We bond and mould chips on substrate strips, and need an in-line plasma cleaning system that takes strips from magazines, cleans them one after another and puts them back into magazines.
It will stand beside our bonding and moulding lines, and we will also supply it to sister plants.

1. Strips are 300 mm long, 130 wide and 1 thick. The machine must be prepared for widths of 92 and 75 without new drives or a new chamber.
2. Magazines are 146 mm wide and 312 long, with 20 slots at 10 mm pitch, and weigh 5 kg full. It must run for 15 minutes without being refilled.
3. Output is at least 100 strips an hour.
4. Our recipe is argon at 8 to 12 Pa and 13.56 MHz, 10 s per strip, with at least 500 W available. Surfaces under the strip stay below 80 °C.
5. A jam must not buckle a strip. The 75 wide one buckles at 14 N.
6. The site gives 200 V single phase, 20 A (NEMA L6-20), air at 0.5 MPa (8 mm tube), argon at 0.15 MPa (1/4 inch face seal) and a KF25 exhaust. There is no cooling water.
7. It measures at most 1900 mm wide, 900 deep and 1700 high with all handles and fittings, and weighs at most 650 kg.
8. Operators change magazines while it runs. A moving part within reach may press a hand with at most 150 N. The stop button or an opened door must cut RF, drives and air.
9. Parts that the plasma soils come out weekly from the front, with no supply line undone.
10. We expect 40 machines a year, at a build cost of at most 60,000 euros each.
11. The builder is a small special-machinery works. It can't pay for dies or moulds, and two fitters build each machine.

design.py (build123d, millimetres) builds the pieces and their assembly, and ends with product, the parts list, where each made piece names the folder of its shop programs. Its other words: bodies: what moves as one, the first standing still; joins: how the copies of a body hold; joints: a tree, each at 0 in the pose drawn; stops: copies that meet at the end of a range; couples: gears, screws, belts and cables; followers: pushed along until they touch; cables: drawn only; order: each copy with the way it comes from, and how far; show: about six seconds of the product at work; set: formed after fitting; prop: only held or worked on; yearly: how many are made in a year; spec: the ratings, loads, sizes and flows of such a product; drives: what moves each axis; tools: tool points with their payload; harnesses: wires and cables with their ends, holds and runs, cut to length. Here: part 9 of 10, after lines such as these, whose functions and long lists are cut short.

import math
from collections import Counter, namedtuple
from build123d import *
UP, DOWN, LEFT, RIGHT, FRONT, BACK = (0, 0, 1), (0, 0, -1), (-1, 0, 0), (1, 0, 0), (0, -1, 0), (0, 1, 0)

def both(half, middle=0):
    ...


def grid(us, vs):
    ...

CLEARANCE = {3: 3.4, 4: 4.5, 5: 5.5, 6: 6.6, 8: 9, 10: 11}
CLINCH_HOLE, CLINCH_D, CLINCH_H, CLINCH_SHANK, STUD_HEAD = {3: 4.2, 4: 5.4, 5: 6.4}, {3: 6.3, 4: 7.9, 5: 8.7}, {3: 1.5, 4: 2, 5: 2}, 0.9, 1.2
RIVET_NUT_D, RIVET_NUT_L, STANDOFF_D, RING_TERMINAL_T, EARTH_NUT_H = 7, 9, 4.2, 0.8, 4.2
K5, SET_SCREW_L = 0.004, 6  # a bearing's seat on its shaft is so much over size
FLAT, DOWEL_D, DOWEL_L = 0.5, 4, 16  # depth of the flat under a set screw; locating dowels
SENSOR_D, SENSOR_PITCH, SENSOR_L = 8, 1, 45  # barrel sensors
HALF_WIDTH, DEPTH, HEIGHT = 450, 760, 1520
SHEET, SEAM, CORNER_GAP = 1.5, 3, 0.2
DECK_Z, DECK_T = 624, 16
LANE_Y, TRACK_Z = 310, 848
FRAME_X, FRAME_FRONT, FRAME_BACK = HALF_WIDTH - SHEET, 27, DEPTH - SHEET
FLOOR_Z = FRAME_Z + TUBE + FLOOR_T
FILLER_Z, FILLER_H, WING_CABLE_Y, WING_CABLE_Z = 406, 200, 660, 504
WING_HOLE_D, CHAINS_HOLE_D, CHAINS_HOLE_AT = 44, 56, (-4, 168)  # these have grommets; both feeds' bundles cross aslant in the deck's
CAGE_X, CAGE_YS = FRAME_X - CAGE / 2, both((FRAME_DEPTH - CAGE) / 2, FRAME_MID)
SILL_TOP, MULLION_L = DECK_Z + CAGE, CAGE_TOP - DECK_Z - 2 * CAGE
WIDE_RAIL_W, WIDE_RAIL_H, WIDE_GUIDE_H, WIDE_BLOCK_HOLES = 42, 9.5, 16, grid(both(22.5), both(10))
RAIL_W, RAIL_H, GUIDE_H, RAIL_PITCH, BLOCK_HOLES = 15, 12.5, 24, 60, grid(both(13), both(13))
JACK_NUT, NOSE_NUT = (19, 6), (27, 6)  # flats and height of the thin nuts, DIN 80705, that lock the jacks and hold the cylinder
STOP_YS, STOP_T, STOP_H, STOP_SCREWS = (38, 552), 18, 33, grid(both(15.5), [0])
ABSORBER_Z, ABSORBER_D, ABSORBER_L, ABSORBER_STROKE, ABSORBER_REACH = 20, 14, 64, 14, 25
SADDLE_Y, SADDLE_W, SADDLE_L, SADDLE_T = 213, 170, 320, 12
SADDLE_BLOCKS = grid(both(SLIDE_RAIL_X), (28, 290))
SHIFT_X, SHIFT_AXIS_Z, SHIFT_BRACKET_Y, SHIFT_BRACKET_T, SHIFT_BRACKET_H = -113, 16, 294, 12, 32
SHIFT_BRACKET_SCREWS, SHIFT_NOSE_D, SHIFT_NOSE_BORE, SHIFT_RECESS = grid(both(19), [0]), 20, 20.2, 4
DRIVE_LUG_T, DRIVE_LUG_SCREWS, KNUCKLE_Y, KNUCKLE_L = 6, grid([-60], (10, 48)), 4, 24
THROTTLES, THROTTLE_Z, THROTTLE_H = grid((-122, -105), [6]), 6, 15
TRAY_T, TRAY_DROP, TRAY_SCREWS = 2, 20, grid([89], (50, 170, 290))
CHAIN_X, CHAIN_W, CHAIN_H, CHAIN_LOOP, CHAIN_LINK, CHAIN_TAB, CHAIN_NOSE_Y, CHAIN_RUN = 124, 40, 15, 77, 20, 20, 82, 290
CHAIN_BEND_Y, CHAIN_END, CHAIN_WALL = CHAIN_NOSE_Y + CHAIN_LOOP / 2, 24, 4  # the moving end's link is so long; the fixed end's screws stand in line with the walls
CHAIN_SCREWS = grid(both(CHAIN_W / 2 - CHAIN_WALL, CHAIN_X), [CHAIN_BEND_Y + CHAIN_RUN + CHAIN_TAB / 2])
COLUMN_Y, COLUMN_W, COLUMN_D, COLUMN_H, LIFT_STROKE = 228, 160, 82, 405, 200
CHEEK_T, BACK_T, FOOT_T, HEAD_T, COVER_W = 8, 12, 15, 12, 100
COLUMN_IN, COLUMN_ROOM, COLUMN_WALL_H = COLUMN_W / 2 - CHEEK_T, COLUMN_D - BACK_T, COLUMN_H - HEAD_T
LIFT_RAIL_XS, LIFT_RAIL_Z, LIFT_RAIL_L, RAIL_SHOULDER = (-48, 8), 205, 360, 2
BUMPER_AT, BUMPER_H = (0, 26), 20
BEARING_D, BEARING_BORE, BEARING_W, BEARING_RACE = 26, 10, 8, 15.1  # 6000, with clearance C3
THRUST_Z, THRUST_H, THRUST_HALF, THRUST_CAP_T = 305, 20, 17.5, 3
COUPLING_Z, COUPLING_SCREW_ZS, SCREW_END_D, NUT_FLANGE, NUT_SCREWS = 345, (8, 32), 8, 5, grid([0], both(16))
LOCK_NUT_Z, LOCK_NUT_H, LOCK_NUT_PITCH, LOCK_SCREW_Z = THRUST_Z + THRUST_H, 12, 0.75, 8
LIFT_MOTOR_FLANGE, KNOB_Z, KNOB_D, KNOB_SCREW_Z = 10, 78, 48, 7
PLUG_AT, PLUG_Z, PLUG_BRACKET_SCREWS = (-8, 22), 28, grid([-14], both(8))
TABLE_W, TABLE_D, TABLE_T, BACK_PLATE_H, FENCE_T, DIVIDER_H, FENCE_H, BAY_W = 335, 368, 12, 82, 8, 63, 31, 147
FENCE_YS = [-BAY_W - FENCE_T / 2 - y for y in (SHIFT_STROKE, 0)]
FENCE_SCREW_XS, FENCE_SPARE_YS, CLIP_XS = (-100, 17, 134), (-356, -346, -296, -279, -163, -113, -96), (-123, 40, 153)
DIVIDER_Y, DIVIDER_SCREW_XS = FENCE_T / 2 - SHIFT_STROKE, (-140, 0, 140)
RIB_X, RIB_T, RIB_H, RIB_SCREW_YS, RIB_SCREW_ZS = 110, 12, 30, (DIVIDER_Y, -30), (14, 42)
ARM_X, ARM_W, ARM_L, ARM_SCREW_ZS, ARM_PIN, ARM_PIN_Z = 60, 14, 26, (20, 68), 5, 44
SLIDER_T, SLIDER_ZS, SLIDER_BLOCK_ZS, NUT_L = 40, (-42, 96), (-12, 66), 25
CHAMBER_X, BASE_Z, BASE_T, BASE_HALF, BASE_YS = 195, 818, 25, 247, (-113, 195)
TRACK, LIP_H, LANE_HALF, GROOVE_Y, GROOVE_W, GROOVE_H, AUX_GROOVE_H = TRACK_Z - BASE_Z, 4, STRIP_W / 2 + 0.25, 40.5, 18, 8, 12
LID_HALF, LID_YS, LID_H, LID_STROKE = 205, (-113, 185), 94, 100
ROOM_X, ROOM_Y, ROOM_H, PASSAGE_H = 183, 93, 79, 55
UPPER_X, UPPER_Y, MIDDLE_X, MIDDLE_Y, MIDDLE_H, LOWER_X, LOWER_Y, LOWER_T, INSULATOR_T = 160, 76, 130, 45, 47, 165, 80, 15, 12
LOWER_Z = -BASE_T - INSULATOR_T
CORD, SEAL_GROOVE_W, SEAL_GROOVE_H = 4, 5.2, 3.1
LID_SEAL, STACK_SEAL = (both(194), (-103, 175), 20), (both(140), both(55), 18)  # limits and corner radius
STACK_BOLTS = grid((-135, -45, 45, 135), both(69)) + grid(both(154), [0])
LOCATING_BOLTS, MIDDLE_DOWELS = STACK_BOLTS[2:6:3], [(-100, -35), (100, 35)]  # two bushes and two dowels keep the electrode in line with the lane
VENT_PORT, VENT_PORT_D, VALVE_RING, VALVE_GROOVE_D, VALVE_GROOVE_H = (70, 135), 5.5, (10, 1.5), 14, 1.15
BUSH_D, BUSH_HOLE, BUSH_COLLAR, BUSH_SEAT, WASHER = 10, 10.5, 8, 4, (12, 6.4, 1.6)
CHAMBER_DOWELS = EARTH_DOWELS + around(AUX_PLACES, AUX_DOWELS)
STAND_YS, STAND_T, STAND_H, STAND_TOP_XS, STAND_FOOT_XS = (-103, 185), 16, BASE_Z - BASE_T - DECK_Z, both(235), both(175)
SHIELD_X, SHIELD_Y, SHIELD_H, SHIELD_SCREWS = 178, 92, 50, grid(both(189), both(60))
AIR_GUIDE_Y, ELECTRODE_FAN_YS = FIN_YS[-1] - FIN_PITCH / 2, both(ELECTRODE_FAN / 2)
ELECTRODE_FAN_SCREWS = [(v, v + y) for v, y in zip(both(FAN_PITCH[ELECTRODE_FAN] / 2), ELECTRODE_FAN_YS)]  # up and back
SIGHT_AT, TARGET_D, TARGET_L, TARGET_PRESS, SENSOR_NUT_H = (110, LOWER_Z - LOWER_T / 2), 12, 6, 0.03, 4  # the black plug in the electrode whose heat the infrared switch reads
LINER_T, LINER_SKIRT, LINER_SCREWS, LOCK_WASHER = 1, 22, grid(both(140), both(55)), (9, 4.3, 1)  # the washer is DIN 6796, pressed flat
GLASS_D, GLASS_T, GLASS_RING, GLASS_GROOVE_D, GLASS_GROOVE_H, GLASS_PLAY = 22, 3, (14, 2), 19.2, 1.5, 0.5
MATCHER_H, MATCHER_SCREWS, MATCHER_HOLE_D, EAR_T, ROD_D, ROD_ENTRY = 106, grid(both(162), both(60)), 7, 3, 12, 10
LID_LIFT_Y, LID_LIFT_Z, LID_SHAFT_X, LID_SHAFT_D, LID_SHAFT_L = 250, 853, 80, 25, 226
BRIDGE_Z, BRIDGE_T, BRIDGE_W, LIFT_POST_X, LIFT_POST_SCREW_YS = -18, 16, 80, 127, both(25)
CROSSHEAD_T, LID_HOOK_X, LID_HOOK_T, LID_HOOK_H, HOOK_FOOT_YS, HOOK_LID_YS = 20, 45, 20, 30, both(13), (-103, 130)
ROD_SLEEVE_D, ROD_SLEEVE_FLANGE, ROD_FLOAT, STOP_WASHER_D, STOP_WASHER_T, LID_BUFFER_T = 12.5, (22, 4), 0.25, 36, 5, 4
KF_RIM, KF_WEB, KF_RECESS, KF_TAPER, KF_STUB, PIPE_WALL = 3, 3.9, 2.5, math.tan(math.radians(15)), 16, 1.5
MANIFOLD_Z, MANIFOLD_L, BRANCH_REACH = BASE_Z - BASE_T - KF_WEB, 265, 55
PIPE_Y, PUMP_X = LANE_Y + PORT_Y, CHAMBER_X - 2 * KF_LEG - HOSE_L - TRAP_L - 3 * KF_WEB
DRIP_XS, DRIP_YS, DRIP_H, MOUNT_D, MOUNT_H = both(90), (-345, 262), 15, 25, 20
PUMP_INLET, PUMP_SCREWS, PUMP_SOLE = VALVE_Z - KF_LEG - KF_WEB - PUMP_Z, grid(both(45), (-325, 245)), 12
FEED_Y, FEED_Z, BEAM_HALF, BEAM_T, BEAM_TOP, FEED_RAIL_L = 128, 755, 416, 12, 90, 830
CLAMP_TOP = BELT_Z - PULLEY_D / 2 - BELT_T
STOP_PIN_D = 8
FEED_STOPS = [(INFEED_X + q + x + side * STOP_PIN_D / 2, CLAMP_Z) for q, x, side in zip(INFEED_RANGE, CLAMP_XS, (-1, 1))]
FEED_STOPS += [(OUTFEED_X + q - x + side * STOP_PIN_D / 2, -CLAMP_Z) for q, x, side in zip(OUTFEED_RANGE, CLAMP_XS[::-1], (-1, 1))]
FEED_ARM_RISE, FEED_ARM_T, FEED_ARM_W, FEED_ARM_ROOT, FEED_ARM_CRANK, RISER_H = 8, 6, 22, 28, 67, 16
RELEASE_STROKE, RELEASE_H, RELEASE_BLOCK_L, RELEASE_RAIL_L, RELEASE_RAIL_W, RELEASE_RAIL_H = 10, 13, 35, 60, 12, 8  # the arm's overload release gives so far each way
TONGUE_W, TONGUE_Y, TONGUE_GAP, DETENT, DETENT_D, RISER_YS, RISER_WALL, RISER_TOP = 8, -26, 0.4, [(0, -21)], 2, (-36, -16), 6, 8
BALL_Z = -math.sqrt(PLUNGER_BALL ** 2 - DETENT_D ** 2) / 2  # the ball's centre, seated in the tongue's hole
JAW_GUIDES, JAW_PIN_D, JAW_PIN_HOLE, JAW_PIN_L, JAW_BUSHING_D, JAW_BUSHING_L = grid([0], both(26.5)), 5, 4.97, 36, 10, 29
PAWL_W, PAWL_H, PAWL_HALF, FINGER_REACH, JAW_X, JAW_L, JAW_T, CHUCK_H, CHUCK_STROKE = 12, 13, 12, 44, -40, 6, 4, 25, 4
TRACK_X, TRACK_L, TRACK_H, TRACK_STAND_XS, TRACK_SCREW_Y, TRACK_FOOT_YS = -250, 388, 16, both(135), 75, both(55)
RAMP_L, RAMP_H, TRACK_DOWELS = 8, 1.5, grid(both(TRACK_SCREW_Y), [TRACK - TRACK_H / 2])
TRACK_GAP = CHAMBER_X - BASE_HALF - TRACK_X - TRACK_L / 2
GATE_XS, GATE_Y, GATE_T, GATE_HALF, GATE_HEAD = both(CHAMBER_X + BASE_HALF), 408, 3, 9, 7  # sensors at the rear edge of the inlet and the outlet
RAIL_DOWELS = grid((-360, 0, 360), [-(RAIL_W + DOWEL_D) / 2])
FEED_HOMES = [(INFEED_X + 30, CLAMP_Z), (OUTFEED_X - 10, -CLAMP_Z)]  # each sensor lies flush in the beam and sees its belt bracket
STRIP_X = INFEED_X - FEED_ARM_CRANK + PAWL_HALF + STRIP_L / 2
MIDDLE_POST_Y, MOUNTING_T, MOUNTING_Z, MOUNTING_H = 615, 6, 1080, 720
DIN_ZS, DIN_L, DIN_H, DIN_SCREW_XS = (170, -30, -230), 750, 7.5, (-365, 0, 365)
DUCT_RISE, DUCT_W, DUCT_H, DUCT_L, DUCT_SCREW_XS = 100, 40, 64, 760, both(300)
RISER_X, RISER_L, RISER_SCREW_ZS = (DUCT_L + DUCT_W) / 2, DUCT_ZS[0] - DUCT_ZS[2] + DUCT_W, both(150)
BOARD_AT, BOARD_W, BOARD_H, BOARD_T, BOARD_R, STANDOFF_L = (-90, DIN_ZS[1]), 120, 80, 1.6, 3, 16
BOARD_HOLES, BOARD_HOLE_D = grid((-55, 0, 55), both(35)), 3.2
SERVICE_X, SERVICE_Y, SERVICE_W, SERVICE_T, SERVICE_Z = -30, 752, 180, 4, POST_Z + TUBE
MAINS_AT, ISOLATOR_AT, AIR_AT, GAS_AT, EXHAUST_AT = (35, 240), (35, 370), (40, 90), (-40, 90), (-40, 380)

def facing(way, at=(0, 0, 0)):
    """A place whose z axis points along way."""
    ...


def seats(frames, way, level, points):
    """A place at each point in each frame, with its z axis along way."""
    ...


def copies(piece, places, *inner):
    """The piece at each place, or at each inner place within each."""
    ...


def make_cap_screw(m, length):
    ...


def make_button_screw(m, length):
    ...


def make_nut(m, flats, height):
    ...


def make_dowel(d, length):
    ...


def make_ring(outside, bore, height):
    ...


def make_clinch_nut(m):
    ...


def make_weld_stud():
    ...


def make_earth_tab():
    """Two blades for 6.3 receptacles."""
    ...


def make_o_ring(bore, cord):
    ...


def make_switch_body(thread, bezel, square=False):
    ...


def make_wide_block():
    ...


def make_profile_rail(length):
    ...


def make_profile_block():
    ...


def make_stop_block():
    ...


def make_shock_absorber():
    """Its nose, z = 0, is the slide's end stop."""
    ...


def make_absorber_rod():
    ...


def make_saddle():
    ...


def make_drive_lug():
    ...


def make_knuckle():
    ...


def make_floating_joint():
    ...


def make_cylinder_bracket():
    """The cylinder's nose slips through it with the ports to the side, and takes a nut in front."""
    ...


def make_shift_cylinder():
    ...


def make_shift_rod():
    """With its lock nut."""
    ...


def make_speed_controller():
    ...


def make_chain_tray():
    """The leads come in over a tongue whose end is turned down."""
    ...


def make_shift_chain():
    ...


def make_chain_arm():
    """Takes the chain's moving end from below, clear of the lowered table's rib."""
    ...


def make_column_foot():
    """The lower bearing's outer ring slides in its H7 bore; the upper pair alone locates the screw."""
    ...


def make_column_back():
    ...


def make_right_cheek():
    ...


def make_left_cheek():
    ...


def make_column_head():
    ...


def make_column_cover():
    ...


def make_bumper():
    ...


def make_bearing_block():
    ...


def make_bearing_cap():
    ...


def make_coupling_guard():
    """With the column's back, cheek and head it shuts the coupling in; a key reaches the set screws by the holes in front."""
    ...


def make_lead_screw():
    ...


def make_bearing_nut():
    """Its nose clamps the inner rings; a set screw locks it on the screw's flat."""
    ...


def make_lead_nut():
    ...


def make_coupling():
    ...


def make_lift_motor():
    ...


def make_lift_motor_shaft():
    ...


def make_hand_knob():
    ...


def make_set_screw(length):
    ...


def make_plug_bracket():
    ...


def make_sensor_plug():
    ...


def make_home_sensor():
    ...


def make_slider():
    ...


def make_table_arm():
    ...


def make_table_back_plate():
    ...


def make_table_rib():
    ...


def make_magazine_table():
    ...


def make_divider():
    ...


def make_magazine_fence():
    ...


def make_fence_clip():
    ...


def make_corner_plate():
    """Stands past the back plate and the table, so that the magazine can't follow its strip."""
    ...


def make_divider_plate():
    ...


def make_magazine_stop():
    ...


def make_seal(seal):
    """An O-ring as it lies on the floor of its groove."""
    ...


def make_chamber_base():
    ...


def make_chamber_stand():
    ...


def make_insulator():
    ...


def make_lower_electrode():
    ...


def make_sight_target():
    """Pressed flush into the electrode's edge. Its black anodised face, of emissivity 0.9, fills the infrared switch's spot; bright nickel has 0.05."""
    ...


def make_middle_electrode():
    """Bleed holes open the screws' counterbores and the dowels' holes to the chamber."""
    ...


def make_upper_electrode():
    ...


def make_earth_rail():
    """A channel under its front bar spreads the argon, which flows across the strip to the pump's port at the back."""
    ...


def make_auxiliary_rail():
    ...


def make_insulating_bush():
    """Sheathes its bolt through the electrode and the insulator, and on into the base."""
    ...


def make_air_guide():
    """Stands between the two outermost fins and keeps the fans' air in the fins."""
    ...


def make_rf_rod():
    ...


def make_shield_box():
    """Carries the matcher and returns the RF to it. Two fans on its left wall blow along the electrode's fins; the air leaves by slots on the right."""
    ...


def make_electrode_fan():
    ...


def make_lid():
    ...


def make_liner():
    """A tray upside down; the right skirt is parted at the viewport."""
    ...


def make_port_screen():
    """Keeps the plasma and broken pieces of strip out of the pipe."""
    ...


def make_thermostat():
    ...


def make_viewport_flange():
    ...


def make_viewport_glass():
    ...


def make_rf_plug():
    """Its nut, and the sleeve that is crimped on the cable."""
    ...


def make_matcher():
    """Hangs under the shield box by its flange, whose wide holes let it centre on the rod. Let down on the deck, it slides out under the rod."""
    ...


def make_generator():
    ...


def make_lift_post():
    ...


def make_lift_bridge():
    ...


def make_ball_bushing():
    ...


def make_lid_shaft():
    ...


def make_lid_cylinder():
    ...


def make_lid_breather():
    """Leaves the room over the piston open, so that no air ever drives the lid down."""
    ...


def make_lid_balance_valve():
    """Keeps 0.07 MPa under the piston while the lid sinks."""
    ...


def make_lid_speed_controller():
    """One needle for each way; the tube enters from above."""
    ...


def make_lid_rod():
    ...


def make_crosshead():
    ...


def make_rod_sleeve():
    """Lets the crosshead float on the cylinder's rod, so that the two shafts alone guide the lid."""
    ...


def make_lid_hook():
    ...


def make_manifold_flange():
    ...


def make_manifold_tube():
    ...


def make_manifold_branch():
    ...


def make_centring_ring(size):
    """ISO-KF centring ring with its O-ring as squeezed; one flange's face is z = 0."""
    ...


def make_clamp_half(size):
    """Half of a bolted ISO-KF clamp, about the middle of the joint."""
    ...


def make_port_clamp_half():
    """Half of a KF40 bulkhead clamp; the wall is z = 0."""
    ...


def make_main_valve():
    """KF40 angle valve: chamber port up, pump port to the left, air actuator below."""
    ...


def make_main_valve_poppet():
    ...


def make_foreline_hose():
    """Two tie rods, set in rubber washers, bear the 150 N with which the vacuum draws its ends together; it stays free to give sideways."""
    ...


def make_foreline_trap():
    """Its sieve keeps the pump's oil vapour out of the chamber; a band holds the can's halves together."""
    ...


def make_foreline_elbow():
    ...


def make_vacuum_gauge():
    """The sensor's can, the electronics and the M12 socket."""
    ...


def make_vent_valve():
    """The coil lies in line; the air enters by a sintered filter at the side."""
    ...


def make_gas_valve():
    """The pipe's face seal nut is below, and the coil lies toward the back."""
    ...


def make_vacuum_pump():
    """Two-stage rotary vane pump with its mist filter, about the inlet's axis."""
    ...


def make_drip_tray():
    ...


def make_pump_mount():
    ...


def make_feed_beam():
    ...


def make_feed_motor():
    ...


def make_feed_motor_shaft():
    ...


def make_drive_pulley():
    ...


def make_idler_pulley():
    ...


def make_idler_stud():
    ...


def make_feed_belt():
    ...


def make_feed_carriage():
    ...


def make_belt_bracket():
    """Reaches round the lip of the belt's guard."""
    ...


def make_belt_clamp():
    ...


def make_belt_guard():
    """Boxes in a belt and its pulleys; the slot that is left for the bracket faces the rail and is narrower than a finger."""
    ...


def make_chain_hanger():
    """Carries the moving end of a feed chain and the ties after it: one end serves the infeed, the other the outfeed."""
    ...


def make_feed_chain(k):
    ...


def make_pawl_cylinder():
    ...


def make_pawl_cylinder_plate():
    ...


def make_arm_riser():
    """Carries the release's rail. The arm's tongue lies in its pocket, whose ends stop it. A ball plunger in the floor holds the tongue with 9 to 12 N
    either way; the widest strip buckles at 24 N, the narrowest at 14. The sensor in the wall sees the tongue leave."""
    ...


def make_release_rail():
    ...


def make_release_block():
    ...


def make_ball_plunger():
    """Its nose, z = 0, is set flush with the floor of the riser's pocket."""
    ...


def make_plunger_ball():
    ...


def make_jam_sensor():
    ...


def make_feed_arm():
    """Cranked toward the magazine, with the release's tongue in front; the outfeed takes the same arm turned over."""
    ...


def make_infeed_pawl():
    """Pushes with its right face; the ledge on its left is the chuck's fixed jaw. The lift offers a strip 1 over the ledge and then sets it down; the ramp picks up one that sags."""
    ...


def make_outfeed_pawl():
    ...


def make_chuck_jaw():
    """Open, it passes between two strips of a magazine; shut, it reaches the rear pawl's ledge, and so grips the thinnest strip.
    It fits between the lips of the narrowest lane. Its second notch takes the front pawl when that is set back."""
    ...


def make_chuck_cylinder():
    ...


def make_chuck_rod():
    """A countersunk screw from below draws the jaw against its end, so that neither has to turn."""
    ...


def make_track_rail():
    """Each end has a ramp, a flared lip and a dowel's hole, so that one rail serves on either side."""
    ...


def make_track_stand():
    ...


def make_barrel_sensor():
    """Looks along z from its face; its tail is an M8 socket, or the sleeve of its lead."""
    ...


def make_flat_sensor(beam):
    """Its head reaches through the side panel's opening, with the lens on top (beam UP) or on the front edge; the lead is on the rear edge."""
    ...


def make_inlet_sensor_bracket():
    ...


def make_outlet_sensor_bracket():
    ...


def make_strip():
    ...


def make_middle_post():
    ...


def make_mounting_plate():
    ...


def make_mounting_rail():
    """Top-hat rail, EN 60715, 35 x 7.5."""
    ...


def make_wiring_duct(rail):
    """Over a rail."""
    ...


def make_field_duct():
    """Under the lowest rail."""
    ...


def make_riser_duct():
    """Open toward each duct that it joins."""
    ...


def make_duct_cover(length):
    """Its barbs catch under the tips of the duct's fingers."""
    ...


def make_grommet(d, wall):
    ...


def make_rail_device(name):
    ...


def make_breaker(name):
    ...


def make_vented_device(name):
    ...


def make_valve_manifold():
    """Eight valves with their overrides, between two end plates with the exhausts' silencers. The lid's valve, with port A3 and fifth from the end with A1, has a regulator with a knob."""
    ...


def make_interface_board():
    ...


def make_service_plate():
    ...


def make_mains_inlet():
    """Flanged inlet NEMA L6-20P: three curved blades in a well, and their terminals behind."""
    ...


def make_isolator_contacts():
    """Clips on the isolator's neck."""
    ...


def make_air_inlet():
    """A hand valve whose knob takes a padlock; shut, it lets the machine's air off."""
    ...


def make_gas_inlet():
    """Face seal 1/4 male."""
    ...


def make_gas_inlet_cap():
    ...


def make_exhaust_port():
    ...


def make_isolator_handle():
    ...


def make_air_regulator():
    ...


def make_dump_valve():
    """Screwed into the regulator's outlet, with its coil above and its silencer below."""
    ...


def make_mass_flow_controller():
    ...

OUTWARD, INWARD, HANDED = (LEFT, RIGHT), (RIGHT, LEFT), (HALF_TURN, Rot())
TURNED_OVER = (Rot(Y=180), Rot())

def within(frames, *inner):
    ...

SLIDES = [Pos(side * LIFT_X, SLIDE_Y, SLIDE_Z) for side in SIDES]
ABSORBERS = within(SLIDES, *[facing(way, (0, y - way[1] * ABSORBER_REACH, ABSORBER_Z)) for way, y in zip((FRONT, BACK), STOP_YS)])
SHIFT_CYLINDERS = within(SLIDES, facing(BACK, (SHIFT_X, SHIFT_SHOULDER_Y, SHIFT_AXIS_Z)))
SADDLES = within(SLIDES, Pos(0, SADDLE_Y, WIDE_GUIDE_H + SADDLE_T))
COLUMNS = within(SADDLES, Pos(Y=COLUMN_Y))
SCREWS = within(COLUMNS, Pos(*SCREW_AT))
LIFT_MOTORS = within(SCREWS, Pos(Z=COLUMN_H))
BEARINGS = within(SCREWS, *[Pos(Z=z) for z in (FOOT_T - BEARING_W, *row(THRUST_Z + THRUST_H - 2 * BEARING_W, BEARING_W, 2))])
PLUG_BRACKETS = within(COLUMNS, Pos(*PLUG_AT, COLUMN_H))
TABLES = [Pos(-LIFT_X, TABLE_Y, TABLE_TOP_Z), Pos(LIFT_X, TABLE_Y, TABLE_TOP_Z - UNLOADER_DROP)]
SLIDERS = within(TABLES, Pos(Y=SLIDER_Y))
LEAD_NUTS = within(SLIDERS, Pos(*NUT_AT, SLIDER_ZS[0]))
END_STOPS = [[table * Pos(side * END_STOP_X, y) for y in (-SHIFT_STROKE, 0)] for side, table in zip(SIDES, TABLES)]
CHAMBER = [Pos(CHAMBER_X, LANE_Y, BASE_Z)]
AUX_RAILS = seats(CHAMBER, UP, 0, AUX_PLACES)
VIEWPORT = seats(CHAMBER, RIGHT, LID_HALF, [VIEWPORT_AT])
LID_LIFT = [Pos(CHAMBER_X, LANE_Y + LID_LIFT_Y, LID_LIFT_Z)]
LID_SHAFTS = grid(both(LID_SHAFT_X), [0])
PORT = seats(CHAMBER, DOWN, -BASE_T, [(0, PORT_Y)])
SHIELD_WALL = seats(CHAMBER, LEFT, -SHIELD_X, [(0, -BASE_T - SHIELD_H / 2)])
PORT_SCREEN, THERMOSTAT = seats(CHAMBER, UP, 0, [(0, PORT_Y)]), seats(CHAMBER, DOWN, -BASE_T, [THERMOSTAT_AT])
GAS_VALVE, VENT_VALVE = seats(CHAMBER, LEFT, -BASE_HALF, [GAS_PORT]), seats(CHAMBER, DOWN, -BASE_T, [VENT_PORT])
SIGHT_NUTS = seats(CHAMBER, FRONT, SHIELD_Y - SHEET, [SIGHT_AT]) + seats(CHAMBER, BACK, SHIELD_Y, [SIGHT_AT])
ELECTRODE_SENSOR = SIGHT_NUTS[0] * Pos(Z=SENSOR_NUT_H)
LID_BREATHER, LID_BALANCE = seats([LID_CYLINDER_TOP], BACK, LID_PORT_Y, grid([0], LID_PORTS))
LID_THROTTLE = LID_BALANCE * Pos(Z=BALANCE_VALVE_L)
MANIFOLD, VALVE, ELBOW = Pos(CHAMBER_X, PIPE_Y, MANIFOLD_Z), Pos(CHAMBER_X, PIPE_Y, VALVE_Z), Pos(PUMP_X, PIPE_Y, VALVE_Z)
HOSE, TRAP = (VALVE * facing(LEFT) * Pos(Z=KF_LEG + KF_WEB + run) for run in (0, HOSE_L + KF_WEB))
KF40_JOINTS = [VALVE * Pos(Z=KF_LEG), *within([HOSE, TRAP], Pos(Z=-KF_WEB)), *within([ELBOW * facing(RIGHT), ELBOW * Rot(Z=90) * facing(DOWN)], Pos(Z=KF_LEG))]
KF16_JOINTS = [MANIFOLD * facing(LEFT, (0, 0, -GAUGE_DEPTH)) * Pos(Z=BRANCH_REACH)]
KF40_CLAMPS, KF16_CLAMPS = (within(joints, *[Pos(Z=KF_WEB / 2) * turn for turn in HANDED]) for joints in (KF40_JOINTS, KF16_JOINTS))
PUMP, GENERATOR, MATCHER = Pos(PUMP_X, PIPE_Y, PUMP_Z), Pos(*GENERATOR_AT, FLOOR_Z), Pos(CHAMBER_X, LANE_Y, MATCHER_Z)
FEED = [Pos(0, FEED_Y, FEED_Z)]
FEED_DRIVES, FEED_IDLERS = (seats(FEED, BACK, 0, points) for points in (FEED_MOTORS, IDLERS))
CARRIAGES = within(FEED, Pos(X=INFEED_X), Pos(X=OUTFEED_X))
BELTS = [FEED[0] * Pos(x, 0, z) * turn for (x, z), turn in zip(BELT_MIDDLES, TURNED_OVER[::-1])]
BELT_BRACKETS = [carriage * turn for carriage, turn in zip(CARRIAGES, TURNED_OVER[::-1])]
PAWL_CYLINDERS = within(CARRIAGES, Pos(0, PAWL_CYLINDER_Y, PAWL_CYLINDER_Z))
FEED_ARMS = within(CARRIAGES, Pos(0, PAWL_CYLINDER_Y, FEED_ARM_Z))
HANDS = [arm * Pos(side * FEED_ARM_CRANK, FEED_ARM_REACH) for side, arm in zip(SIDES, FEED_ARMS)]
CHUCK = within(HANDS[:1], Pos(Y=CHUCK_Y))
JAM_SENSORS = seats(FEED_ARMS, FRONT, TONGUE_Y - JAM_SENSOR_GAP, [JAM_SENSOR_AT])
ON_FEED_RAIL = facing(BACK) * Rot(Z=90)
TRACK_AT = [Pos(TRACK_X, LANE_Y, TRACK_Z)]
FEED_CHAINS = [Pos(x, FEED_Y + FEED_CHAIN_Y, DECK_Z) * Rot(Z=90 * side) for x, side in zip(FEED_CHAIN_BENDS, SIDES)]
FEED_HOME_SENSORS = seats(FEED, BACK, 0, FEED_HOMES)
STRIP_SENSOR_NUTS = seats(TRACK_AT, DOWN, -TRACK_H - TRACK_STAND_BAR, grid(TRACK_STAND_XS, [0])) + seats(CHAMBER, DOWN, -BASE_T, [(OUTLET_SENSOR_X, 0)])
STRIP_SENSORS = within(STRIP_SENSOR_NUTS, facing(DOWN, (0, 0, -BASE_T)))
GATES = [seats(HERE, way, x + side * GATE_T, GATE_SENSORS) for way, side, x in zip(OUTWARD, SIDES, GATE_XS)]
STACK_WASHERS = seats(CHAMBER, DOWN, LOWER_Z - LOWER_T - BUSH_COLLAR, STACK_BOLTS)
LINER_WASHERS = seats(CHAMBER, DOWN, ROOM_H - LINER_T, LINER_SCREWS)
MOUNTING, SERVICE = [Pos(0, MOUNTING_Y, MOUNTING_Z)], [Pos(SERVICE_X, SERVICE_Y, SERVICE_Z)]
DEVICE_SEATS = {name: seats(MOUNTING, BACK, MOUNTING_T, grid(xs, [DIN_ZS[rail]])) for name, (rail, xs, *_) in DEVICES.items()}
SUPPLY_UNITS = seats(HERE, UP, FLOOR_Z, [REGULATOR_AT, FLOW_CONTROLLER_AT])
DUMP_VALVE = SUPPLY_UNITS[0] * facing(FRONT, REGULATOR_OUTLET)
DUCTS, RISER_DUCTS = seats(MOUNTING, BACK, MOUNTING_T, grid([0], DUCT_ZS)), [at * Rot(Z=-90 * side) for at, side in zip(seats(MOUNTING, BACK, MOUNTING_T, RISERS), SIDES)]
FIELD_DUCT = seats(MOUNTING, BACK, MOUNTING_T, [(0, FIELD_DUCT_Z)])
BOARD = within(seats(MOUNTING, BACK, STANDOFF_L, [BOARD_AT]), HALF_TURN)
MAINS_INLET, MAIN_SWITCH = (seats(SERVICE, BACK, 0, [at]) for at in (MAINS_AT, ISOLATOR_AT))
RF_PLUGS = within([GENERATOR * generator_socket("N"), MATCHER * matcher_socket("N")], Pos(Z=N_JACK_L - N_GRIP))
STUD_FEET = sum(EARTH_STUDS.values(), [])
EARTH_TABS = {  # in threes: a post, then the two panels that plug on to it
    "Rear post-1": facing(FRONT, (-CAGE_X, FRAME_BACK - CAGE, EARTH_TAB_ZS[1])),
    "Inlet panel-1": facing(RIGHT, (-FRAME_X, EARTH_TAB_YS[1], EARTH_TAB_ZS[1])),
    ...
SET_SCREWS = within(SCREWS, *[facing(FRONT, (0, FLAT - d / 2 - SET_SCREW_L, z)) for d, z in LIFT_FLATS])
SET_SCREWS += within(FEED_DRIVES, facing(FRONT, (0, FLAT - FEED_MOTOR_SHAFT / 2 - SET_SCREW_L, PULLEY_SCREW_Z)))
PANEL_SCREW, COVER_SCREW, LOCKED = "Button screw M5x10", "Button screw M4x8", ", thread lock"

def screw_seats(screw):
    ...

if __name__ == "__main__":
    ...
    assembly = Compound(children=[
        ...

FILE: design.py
        *copies(make_wide_block(), seats(SADDLES, UP, -SADDLE_T - WIDE_GUIDE_H, SADDLE_BLOCKS)),  # Shift block
        *copies(make_stop_block(), seats(SLIDES, UP, 0, grid([0], STOP_YS))),  # Stop block
        *copies(make_shock_absorber(), ABSORBERS),  # Shock absorber
        *copies(make_absorber_rod(), [at * Pos(Z=ABSORBER_STROKE * (n % 2)) for n, at in enumerate(ABSORBERS)]),  # Absorber rod
        *copies(make_nut(ABSORBER_D, 21, 7), ABSORBERS, Pos(Z=ABSORBER_REACH + STOP_T / 2)),  # Absorber nut
        *copies(make_cylinder_bracket(), SLIDES, Pos(SHIFT_X, SHIFT_BRACKET_Y)),  # Cylinder bracket
        *copies(make_shift_cylinder(), SHIFT_CYLINDERS),  # Shift cylinder
        *copies(make_shift_rod(), SHIFT_CYLINDERS),  # Shift rod
        *copies(make_nut(SHIFT_NOSE_D, *NOSE_NUT), SHIFT_CYLINDERS, facing(DOWN, (0, 0, SHIFT_RECESS - SHIFT_BRACKET_T))),  # Cylinder nut
        *copies(make_floating_joint(), seats(SLIDES, BACK, SADDLE_Y + KNUCKLE_Y + KNUCKLE_L, [(SHIFT_X, SHIFT_AXIS_Z)])),  # Floating joint
        *copies(make_knuckle(), SLIDES, Pos(SHIFT_X, SADDLE_Y + KNUCKLE_Y, SHIFT_AXIS_Z)),  # Knuckle
        *copies(make_speed_controller(), seats(SLIDES, UP, 0, THROTTLES)),  # Speed controller
        *copies(make_chain_tray(), SLIDES),  # Chain tray
        *copies(make_clinch_nut(4), seats(SLIDES, DOWN, -TRAY_DROP, CHAIN_SCREWS)),  # Clinch nut M4
        *copies(make_shift_chain(), SLIDES, Pos(CHAIN_X, CHAIN_BEND_Y, TRAY_T - TRAY_DROP)),  # Drag chain
        *copies(make_saddle(), SADDLES),  # Saddle
        *copies(make_drive_lug(), SADDLES),  # Drive lug
        *copies(make_chain_arm(), SADDLES),  # Chain arm

        *copies(make_column_foot(), COLUMNS),  # Column foot
        *copies(make_column_back(), COLUMNS, Pos(Y=COLUMN_ROOM)),  # Column back
        *copies(make_left_cheek(), COLUMNS, Pos(X=-COLUMN_IN)),  # Left cheek
        *copies(make_right_cheek(), COLUMNS, Pos(X=COLUMN_IN)),  # Right cheek
        *copies(make_column_head(), COLUMNS, Pos(Z=COLUMN_H)),  # Column head
        *copies(make_column_cover(), COLUMNS),  # Column cover
        *copies(make_bumper(), within(COLUMNS, Pos(*BUMPER_AT)), Pos(Z=FOOT_T), facing(DOWN, (0, 0, COLUMN_WALL_H))),  # Bumper
        *copies(make_profile_rail(LIFT_RAIL_L), seats(COLUMNS, FRONT, COLUMN_ROOM, grid(LIFT_RAIL_XS, [LIFT_RAIL_Z]))),  # Lift rail
        *copies(make_profile_block(), seats(SLIDERS, FRONT, SLIDER_T + GUIDE_H, grid(LIFT_RAIL_XS, SLIDER_BLOCK_ZS))),  # Lift block
        *copies(make_bearing_block(), SCREWS, Pos(Z=THRUST_Z)),  # Bearing block
        *copies(make_bearing_cap(), SCREWS, Pos(Z=THRUST_Z + THRUST_H)),  # Bearing cap
        *copies(make_ring(BEARING_D, BEARING_RACE + 0.1, BEARING_W), BEARINGS),  # Bearing outer ring
        *copies(make_ring(BEARING_RACE, BEARING_BORE, BEARING_W), BEARINGS),  # Bearing inner ring
        *copies(make_bearing_nut(), SCREWS, Pos(Z=LOCK_NUT_Z)),  # Bearing nut
        *copies(make_coupling_guard(), SCREWS, Pos(Z=THRUST_Z)),  # Coupling guard
        *copies(make_lead_screw(), SCREWS),  # Lead screw
        *copies(make_lead_nut(), LEAD_NUTS),  # Lead nut
        *copies(make_coupling(), SCREWS, Pos(Z=COUPLING_Z)),  # Coupling
        *copies(make_lift_motor(), LIFT_MOTORS),  # Lift motor
        *copies(make_lift_motor_shaft(), LIFT_MOTORS),  # Lift motor shaft
        *copies(make_hand_knob(), LIFT_MOTORS, Pos(Z=KNOB_Z)),  # Hand knob
        *copies(make_set_screw(SET_SCREW_L), SET_SCREWS),  # Set screw
        *copies(make_plug_bracket(), PLUG_BRACKETS),  # Plug bracket
        *copies(make_sensor_plug(), PLUG_BRACKETS, facing(LEFT, (-TRAY_T, 0, PLUG_Z))),  # Sensor plug
        *copies(make_nut(10, 16, 5), PLUG_BRACKETS, facing(RIGHT, (0, 0, PLUG_Z))),  # Plug nut
        *copies(make_home_sensor(), COLUMNS, Pos(Z=COLUMN_WALL_H)),  # Home sensor
        *copies(make_slider(), SLIDERS),  # Slider

        *copies(make_table_arm(), TABLES, *[Pos(x, TABLE_T, ARM_PIN_Z) for x in both(ARM_X)]),  # Table arm
        *copies(make_dowel(ARM_PIN, 45), seats(TABLES, BACK, 3, grid(both(ARM_X), [ARM_PIN_Z]))),  # Arm dowel
        *copies(make_table_back_plate(), TABLES),  # Table back plate
        *copies(make_table_rib(), seats(TABLES, UP, -TABLE_T, grid(both(RIB_X), [0]))),  # Table rib
        *copies(make_magazine_table(), TABLES),  # Magazine table
        *copies(make_divider(), TABLES, Pos(Y=DIVIDER_Y)),  # Divider
        *copies(make_magazine_fence(), seats(TABLES, UP, 0, grid([0], FENCE_YS))),  # Magazine fence
        *copies(make_fence_clip(), seats(TABLES, UP, FENCE_H, grid(CLIP_XS, FENCE_YS[:1]))),  # Fence clip
        *copies(make_magazine_stop(), END_STOPS[0] + END_STOPS[1]),  # Magazine stop
        *copies(make_corner_plate(), TABLES, *[Pos(X=x) for x in both((TABLE_W + SHEET) / 2)]),  # Corner plate
        *copies(make_divider_plate(), TABLES, *[Pos(x, DIVIDER_Y) for x in both((TABLE_W + SHEET) / 2)]),  # Divider plate

        *copies(make_chamber_stand(), seats(CHAMBER, UP, DECK_Z - BASE_Z, grid([0], STAND_YS))),  # Chamber stand
        *copies(make_chamber_base(), CHAMBER),  # Chamber base
        *copies(make_insulator(), CHAMBER, Pos(Z=LOWER_Z)),  # Insulator
        *copies(make_lower_electrode(), CHAMBER, Pos(Z=LOWER_Z)),  # Lower electrode
        *copies(make_sight_target(), seats(CHAMBER, FRONT, LOWER_Y, [SIGHT_AT])),  # Sight target
        *copies(make_middle_electrode(), CHAMBER, Pos(Z=LOWER_Z)),  # Middle electrode
        *copies(make_upper_electrode(), CHAMBER),  # Upper electrode
        *copies(make_earth_rail(), CHAMBER),  # Earth rail
        *copies(make_auxiliary_rail(), AUX_RAILS),  # Auxiliary rail
        *copies(make_insulating_bush(), seats(CHAMBER, UP, LOWER_Z - LOWER_T, STACK_BOLTS)),  # Insulating bush
        *copies(make_ring(*WASHER), STACK_WASHERS),  # Stack washer
        *copies(make_dowel(DOWEL_D, DOWEL_L), seats(CHAMBER, UP, -DOWEL_L / 2, CHAMBER_DOWELS)),  # Chamber dowel
        *copies(make_dowel(DOWEL_D, DOWEL_L), seats(CHAMBER, UP, LOWER_Z - DOWEL_L / 2, MIDDLE_DOWELS)),  # Electrode dowel
        *copies(make_dowel(DOWEL_D, DOWEL_L), seats(CHAMBER, RIGHT, -BASE_HALF - (TRACK_GAP + DOWEL_L) / 2, TRACK_DOWELS)),  # Track dowel
        *copies(make_seal(STACK_SEAL), CHAMBER, facing(DOWN, (0, 0, SEAL_GROOVE_H - BASE_T)), Pos(Z=LOWER_Z - SEAL_GROOVE_H)),  # Insulator seal
        *copies(make_seal(LID_SEAL), CHAMBER, Pos(Z=-SEAL_GROOVE_H)),  # Lid seal
        *copies(make_rf_rod(), CHAMBER, Pos(Z=LOWER_Z - LOWER_T)),  # RF rod
        *copies(make_shield_box(), CHAMBER, Pos(Z=-BASE_T)),  # Shield box
        *copies(make_clinch_nut(3), seats(SHIELD_WALL, DOWN, -SHEET, ELECTRODE_FAN_SCREWS)),  # Fan nut
        *copies(make_clinch_nut(5), seats(CHAMBER, UP, SHEET - BASE_T - SHIELD_H, MATCHER_SCREWS)),  # Matcher nut
        *copies(make_electrode_fan(), SHIELD_WALL),  # Electrode fan

        *copies(make_air_guide(), seats(CHAMBER, UP, 0, grid([0], both(AIR_GUIDE_Y)))),  # Air guide
        ELECTRODE_SENSOR * make_barrel_sensor(),  # Electrode sensor-1
        *copies(make_lid(), CHAMBER),  # Lid
        *copies(make_liner(), CHAMBER, Pos(Z=ROOM_H)),  # Liner
        *copies(make_ring(*LOCK_WASHER), LINER_WASHERS),  # Lock washer
        *copies(make_o_ring(*GLASS_RING), VIEWPORT, *[Pos(Z=z) for z in both(GLASS_T / 2 + GLASS_GROOVE_H - GLASS_RING[1] / 2, GLASS_T / 2)]),  # Viewport seal
        *copies(make_viewport_glass(), VIEWPORT),  # Viewport glass
        *copies(make_viewport_flange(), VIEWPORT),  # Viewport flange
        *copies(make_port_screen(), PORT_SCREEN),  # Port screen
        *copies(make_thermostat(), THERMOSTAT),  # Thermostat
        MATCHER * make_matcher(),  # RF matcher-1
        GENERATOR * make_generator(),  # RF generator-1
        *copies(make_rf_plug(), RF_PLUGS),  # RF plug

        *copies(make_lift_post(), seats(LID_LIFT, UP, DECK_Z - LID_LIFT_Z, grid(both(LIFT_POST_X), [0]))),  # Lift post
        *copies(make_lift_bridge(), LID_LIFT, Pos(Z=BRIDGE_Z)),  # Lift bridge
        *copies(make_ball_bushing(), seats(LID_LIFT, UP, BRIDGE_Z, LID_SHAFTS)),  # Ball bushing
        *copies(make_lid_cylinder(), LID_LIFT, Pos(Z=BRIDGE_Z - BRIDGE_T)),  # Lid cylinder
        *copies(make_lid_rod(), LID_LIFT),  # Lid rod
        *copies(make_lid_shaft(), seats(LID_LIFT, UP, 0, LID_SHAFTS)),  # Lid shaft
        *copies(make_ring(STOP_WASHER_D, CLEARANCE[8], STOP_WASHER_T), seats(LID_LIFT, DOWN, -LID_SHAFT_L, LID_SHAFTS)),  # Stop washer
        *copies(make_ring(STOP_WASHER_D, LID_SHAFT_D + 0.2, LID_BUFFER_T), seats(LID_LIFT, UP, -LID_SHAFT_L, LID_SHAFTS)),  # Lid buffer
        LID_BREATHER * make_lid_breather(),  # Lid breather-1
        LID_BALANCE * make_lid_balance_valve(),  # Lid balance valve-1
        LID_THROTTLE * make_lid_speed_controller(),  # Lid speed controller-1
        *copies(make_crosshead(), LID_LIFT),  # Crosshead
        *copies(make_rod_sleeve(), LID_LIFT),  # Rod sleeve
        *copies(make_lid_hook(), seats(CHAMBER, UP, LID_H, grid(both(LID_HOOK_X), [0]))),  # Lid hook

        MANIFOLD * make_manifold_tube(),  # Manifold tube-1
        *copies(make_manifold_flange(), [MANIFOLD], Pos(), facing(DOWN, (0, 0, -MANIFOLD_L))),  # Manifold flange
        *copies(make_manifold_branch(), KF16_JOINTS),  # Manifold branch
        *copies(make_centring_ring(40), KF40_JOINTS + [MANIFOLD]),  # KF40 ring
        *copies(make_centring_ring(16), KF16_JOINTS),  # KF16 ring
        *copies(make_clamp_half(40), KF40_CLAMPS),  # KF40 clamp half
        *copies(make_clamp_half(16), KF16_CLAMPS),  # KF16 clamp half
        *copies(make_port_clamp_half(), PORT, *HANDED),  # Port clamp half
        KF16_JOINTS[0] * Pos(Z=KF_WEB) * make_vacuum_gauge(),  # Vacuum gauge-1
        *copies(make_vent_valve(), VENT_VALVE),  # Vent valve
        *copies(make_gas_valve(), GAS_VALVE),  # Gas valve
        *copies(make_o_ring(*VALVE_RING), GAS_VALVE + VENT_VALVE, Pos(Z=VALVE_GROOVE_H - VALVE_RING[1] / 2)),  # Valve seal
        VALVE * make_main_valve(),  # Main valve-1
        VALVE * make_main_valve_poppet(),  # Main valve poppet-1
        HOSE * make_foreline_hose(),  # Foreline hose-1
        TRAP * make_foreline_trap(),  # Foreline trap-1
        ELBOW * make_foreline_elbow(),  # Foreline elbow-1
        PUMP * make_vacuum_pump(),  # Vacuum pump-1
        Pos(PUMP_X, PIPE_Y, FLOOR_Z) * make_drip_tray(),  # Drip tray-1
        *copies(make_pump_mount(), seats([PUMP], UP, -MOUNT_H, PUMP_SCREWS)),  # Pump mount

        *copies(make_feed_beam(), FEED),  # Feed beam
        *copies(make_profile_rail(FEED_RAIL_L), FEED, ON_FEED_RAIL),  # Feed rail
        *copies(make_profile_block(), CARRIAGES, ON_FEED_RAIL),  # Feed block
        *copies(make_dowel(STOP_PIN_D, 30), seats(FEED, BACK, -BEAM_T, FEED_STOPS)),  # Feed stop pin
        *copies(make_dowel(DOWEL_D, DOWEL_L), seats(FEED, BACK, -BEAM_T, RAIL_DOWELS)),  # Rail dowel
        *copies(make_barrel_sensor(), FEED_HOME_SENSORS),  # Feed home sensor
        *copies(make_barrel_sensor(), STRIP_SENSORS),  # Strip sensor
        *copies(make_nut(SENSOR_D, 13, SENSOR_NUT_H), STRIP_SENSOR_NUTS + seats(FEED, FRONT, -BEAM_T, FEED_HOMES) + SIGHT_NUTS),  # Sensor nut
        Pos(GATE_XS[0], GATE_Y, TRACK_Z) * make_inlet_sensor_bracket(),  # Inlet sensor bracket-1
        Pos(GATE_XS[1], GATE_Y, TRACK_Z) * make_outlet_sensor_bracket(),  # Outlet sensor bracket-1
        *copies(make_flat_sensor(UP), [lower for lower, _ in GATES]),  # Magazine sensor
        *copies(make_flat_sensor(FRONT), [upper for _, upper in GATES]),  # Overhang sensor
        *copies(make_feed_motor(), FEED_DRIVES, Pos(Z=-BEAM_T)),  # Feed motor
        *copies(make_feed_motor_shaft(), FEED_DRIVES, Pos(Z=-BEAM_T)),  # Feed motor shaft
        *copies(make_drive_pulley(), FEED_DRIVES),  # Drive pulley
        *copies(make_idler_stud(), FEED_IDLERS),  # Idler stud
        *copies(make_idler_pulley(), FEED_IDLERS),  # Idler pulley
        *copies(make_nut(6, 10, 5.2), FEED_IDLERS, facing(DOWN, (0, 0, -BEAM_T))),  # Idler nut
        *copies(make_feed_belt(), BELTS),  # Feed belt
        *copies(make_feed_carriage(), CARRIAGES, Pos(Y=GUIDE_H)),  # Feed carriage
        *copies(make_belt_bracket(), BELT_BRACKETS),  # Belt bracket
        *copies(make_belt_clamp(), BELT_BRACKETS, Pos(Z=CLAMP_TOP)),  # Belt clamp
        *copies(make_belt_guard(), BELTS),  # Belt guard
        *copies(make_chain_hanger(), CARRIAGES),  # Chain hanger
        FEED_CHAINS[0] * make_feed_chain(0),  # Infeed chain-1
        FEED_CHAINS[1] * make_feed_chain(1),  # Outfeed chain-1
        *copies(make_pawl_cylinder(), PAWL_CYLINDERS),  # Pawl cylinder
        *copies(make_pawl_cylinder_plate(), PAWL_CYLINDERS),  # Pawl cylinder plate
        *copies(make_arm_riser(), FEED_ARMS),  # Arm riser
        *copies(make_release_rail(), FEED_ARMS, Pos(Z=-RELEASE_H)),  # Release rail
        *copies(make_release_block(), FEED_ARMS, Pos(Z=-RELEASE_H)),  # Release block
        *copies(make_ball_plunger(), seats(FEED_ARMS, UP, -TONGUE_GAP, DETENT)),  # Ball plunger
        *copies(make_plunger_ball(), seats(FEED_ARMS, UP, BALL_Z, DETENT)),  # Plunger ball
        *copies(make_jam_sensor(), JAM_SENSORS),  # Jam sensor
        *copies(make_feed_arm(), [arm * Pos(Z=FEED_ARM_T / 2) * turn for arm, turn in zip(FEED_ARMS, TURNED_OVER[::-1])]),  # Feed arm
        *copies(make_infeed_pawl(), seats(HANDS[:1], UP, 0, grid([0], both(GROOVE_Y)))),  # Infeed pawl
        *copies(make_outfeed_pawl(), seats(HANDS[1:], UP, 0, grid([0], both(GROOVE_Y)))),  # Outfeed pawl
        *copies(make_chuck_cylinder(), CHUCK, Pos(Z=FEED_ARM_T)),  # Chuck cylinder
        *copies(make_chuck_rod(), CHUCK, Pos(Z=FEED_ARM_T)),  # Chuck rod
        *copies(make_chuck_jaw(), CHUCK),  # Chuck jaw
        *copies(make_dowel(JAW_PIN_D, JAW_PIN_L), seats(CHUCK, UP, -JAW_T, JAW_GUIDES)),  # Jaw pin
        *copies(make_ring(JAW_BUSHING_D, JAW_PIN_D + 0.04, JAW_BUSHING_L), seats(CHUCK, UP, 0, JAW_GUIDES)),  # Jaw bushing
        *copies(make_track_stand(), seats(TRACK_AT, UP, DECK_Z - TRACK_Z, grid(TRACK_STAND_XS, [0]))),  # Track stand
        *copies(make_track_rail(), TRACK_AT, *[turn * Pos(Y=TRACK_SCREW_Y) for turn in HANDED]),  # Track rail
        Pos(STRIP_X, LANE_Y, TRACK_Z) * make_strip(),  # Strip-1

        *copies(make_middle_post(), [Pos(x, MIDDLE_POST_Y, SILL_TOP) for x in both(CAGE_X)]),  # Middle post
        *copies(make_service_plate(), SERVICE),  # Service plate
        *copies(make_mounting_plate(), MOUNTING),  # Mounting plate
        *copies(make_mounting_rail(), seats(MOUNTING, BACK, MOUNTING_T, grid([0], DIN_ZS))),  # Mounting rail
        DUCTS[0] * make_wiring_duct(0),  # Wiring duct-1
        DUCTS[1] * make_wiring_duct(1),  # Middle duct-1
        DUCTS[2] * make_wiring_duct(2),  # Lower duct-1
        *copies(make_field_duct(), FIELD_DUCT),  # Field duct
        *copies(make_riser_duct(), RISER_DUCTS),  # Riser duct
        *copies(make_duct_cover(DUCT_L), DUCTS + FIELD_DUCT, Pos(Z=DUCT_H)),  # Duct cover
        *copies(make_duct_cover(RISER_L), RISER_DUCTS, Pos(Z=DUCT_H)),  # Riser cover
        *copies(make_grommet(WING_HOLE_D, SHEET), [facing(RIGHT, (x, WING_CABLE_Y, WING_CABLE_Z)) for x in (-HALF_WIDTH, FRAME_X)]),  # Grommet
        Pos(*CHAINS_HOLE_AT, DECK_Z - DECK_T) * make_grommet(CHAINS_HOLE_D, DECK_T),  # Deck grommet-1
        *copies(make_breaker("Circuit breaker"), DEVICE_SEATS["Circuit breaker"]),  # Circuit breaker
        *copies(make_breaker("Circuit protector"), DEVICE_SEATS["Circuit protector"]),  # Circuit protector
        *copies(make_rail_device("Noise filter"), DEVICE_SEATS["Noise filter"]),  # Noise filter
        *copies(make_rail_device("Contactor"), DEVICE_SEATS["Contactor"]),  # Contactor
        *copies(make_vented_device("Power supply"), DEVICE_SEATS["Power supply"]),  # Power supply
        *copies(make_rail_device("Safety relay"), DEVICE_SEATS["Safety relay"]),  # Safety relay
        *copies(make_rail_device("Safety contactor"), DEVICE_SEATS["Safety contactor"]),  # Safety contactor
        *copies(make_breaker("DC protector"), DEVICE_SEATS["DC protector"]),  # DC protector
        *copies(make_rail_device("Fuse block"), DEVICE_SEATS["Fuse block"]),  # Fuse block
        *copies(make_vented_device("Stepper driver"), DEVICE_SEATS["Stepper driver"]),  # Stepper driver
        *copies(make_rail_device("Controller"), DEVICE_SEATS["Controller"]),  # Controller
        *copies(make_rail_device("Terminal strip"), DEVICE_SEATS["Terminal strip"]),  # Terminal strip
        *copies(make_rail_device("Sensor terminal"), DEVICE_SEATS["Sensor terminal"]),  # Sensor terminal
        *copies(make_rail_device("Distribution block"), DEVICE_SEATS["Distribution block"]),  # Distribution block
        *copies(make_valve_manifold(), DEVICE_SEATS["Valve manifold"]),  # Valve manifold
        *copies(make_interface_board(), BOARD),  # Interface board
        *copies(make_ring(STANDOFF_D, 3, STANDOFF_L), seats(BOARD, UP, -STANDOFF_L, BOARD_HOLES)),  # Standoff
        *copies(make_weld_stud(), STUD_FEET),  # Earth stud
        *copies(make_earth_tab(), EARTH_TABS.values()),  # Earth tab
        *copies(make_nut(4, 7, EARTH_NUT_H), STUD_FEET, Pos(Z=STUD_HEAD + RING_TERMINAL_T)),  # Earth nut
        *copies(make_switch_body(22, 56, square=True), MAIN_SWITCH),  # Main isolator
        *copies(make_isolator_handle(), MAIN_SWITCH),  # Isolator handle
        *copies(make_isolator_contacts(), MAIN_SWITCH),  # Isolator contacts
        *copies(make_mains_inlet(), MAINS_INLET),  # Mains inlet
        *copies(make_air_inlet(), seats(SERVICE, BACK, 0, [AIR_AT])),  # Air inlet
        *copies(make_gas_inlet(), seats(SERVICE, BACK, 0, [GAS_AT])),  # Gas inlet
        *copies(make_gas_inlet_cap(), seats(SERVICE, BACK, 0, [GAS_AT])),  # Gas inlet cap
        *copies(make_nut(14, 21, 7), seats(SERVICE, FRONT, -SERVICE_T, [AIR_AT, GAS_AT])),  # Inlet nut
        *copies(make_exhaust_port(), seats(SERVICE, BACK, 0, [EXHAUST_AT])),  # Exhaust port
        *copies(make_nut(27, 36, 8), seats(SERVICE, FRONT, -SERVICE_T, [EXHAUST_AT])),  # Exhaust nut
        SUPPLY_UNITS[0] * make_air_regulator(),  # Air regulator-1
        DUMP_VALVE * make_dump_valve(),  # Dump valve-1
        SUPPLY_UNITS[1] * make_mass_flow_controller(),  # Mass flow controller-1

        *copies(make_button_screw(3, 6), screw_seats("Button screw M3x6")),  # Button screw M3x6
        *copies(make_button_screw(3, 6), screw_seats("Button screw M3x6" + LOCKED)),  # Button screw M3x6, thread lock
        *copies(make_button_screw(4, 8), screw_seats("Button screw M4x8")),  # Button screw M4x8
        *copies(make_button_screw(4, 8), screw_seats("Button screw M4x8" + LOCKED)),  # Button screw M4x8, thread lock
        *copies(make_button_screw(4, 10), screw_seats("Button screw M4x10" + LOCKED)),  # Button screw M4x10, thread lock
        *copies(make_button_screw(5, 6), screw_seats("Button screw M5x6")),  # Button screw M5x6
        *copies(make_button_screw(5, 10), screw_seats("Button screw M5x10")),  # Button screw M5x10
        *copies(make_button_screw(5, 16), screw_seats("Button screw M5x16")),  # Button screw M5x16
        *copies(make_cap_screw(3, 8), screw_seats("Cap screw M3x8" + LOCKED)),  # Cap screw M3x8, thread lock
        *copies(make_cap_screw(3, 10), screw_seats("Cap screw M3x10" + LOCKED)),  # Cap screw M3x10, thread lock
        *copies(make_cap_screw(3, 12), screw_seats("Cap screw M3x12")),  # Cap screw M3x12
        *copies(make_cap_screw(3, 20), screw_seats("Cap screw M3x20")),  # Cap screw M3x20
        *copies(make_cap_screw(3, 30), screw_seats("Cap screw M3x30")),  # Cap screw M3x30
        *copies(make_cap_screw(3, 35), screw_seats("Cap screw M3x35" + LOCKED)),  # Cap screw M3x35, thread lock
        *copies(make_cap_screw(4, 12), screw_seats("Cap screw M4x12")),  # Cap screw M4x12
        *copies(make_cap_screw(4, 16), screw_seats("Cap screw M4x16")),  # Cap screw M4x16
        *copies(make_cap_screw(4, 20), screw_seats("Cap screw M4x20")),  # Cap screw M4x20
        *copies(make_cap_screw(4, 30), screw_seats("Cap screw M4x30")),  # Cap screw M4x30
        *copies(make_cap_screw(4, 40), screw_seats("Cap screw M4x40")),  # Cap screw M4x40
        *copies(make_cap_screw(5, 12), screw_seats("Cap screw M5x12" + LOCKED)),  # Cap screw M5x12, thread lock
        *copies(make_cap_screw(5, 16), screw_seats("Cap screw M5x16")),  # Cap screw M5x16
        *copies(make_cap_screw(5, 20), screw_seats("Cap screw M5x20")),  # Cap screw M5x20
        *copies(make_cap_screw(5, 40), screw_seats("Cap screw M5x40")),  # Cap screw M5x40
        *copies(make_cap_screw(6, 16), screw_seats("Cap screw M6x16" + LOCKED)),  # Cap screw M6x16, thread lock
        *copies(make_cap_screw(6, 20), screw_seats("Cap screw M6x20")),  # Cap screw M6x20
        *copies(make_cap_screw(6, 30), screw_seats("Cap screw M6x30")),  # Cap screw M6x30
        *copies(make_cap_screw(6, 40), screw_seats("Cap screw M6x40")),  # Cap screw M6x40
        *copies(make_cap_screw(6, 50), screw_seats("Cap screw M6x50")),  # Cap screw M6x50
        *copies(make_cap_screw(8, 20), screw_seats("Cap screw M8x20" + LOCKED)),  # Cap screw M8x20, thread lock
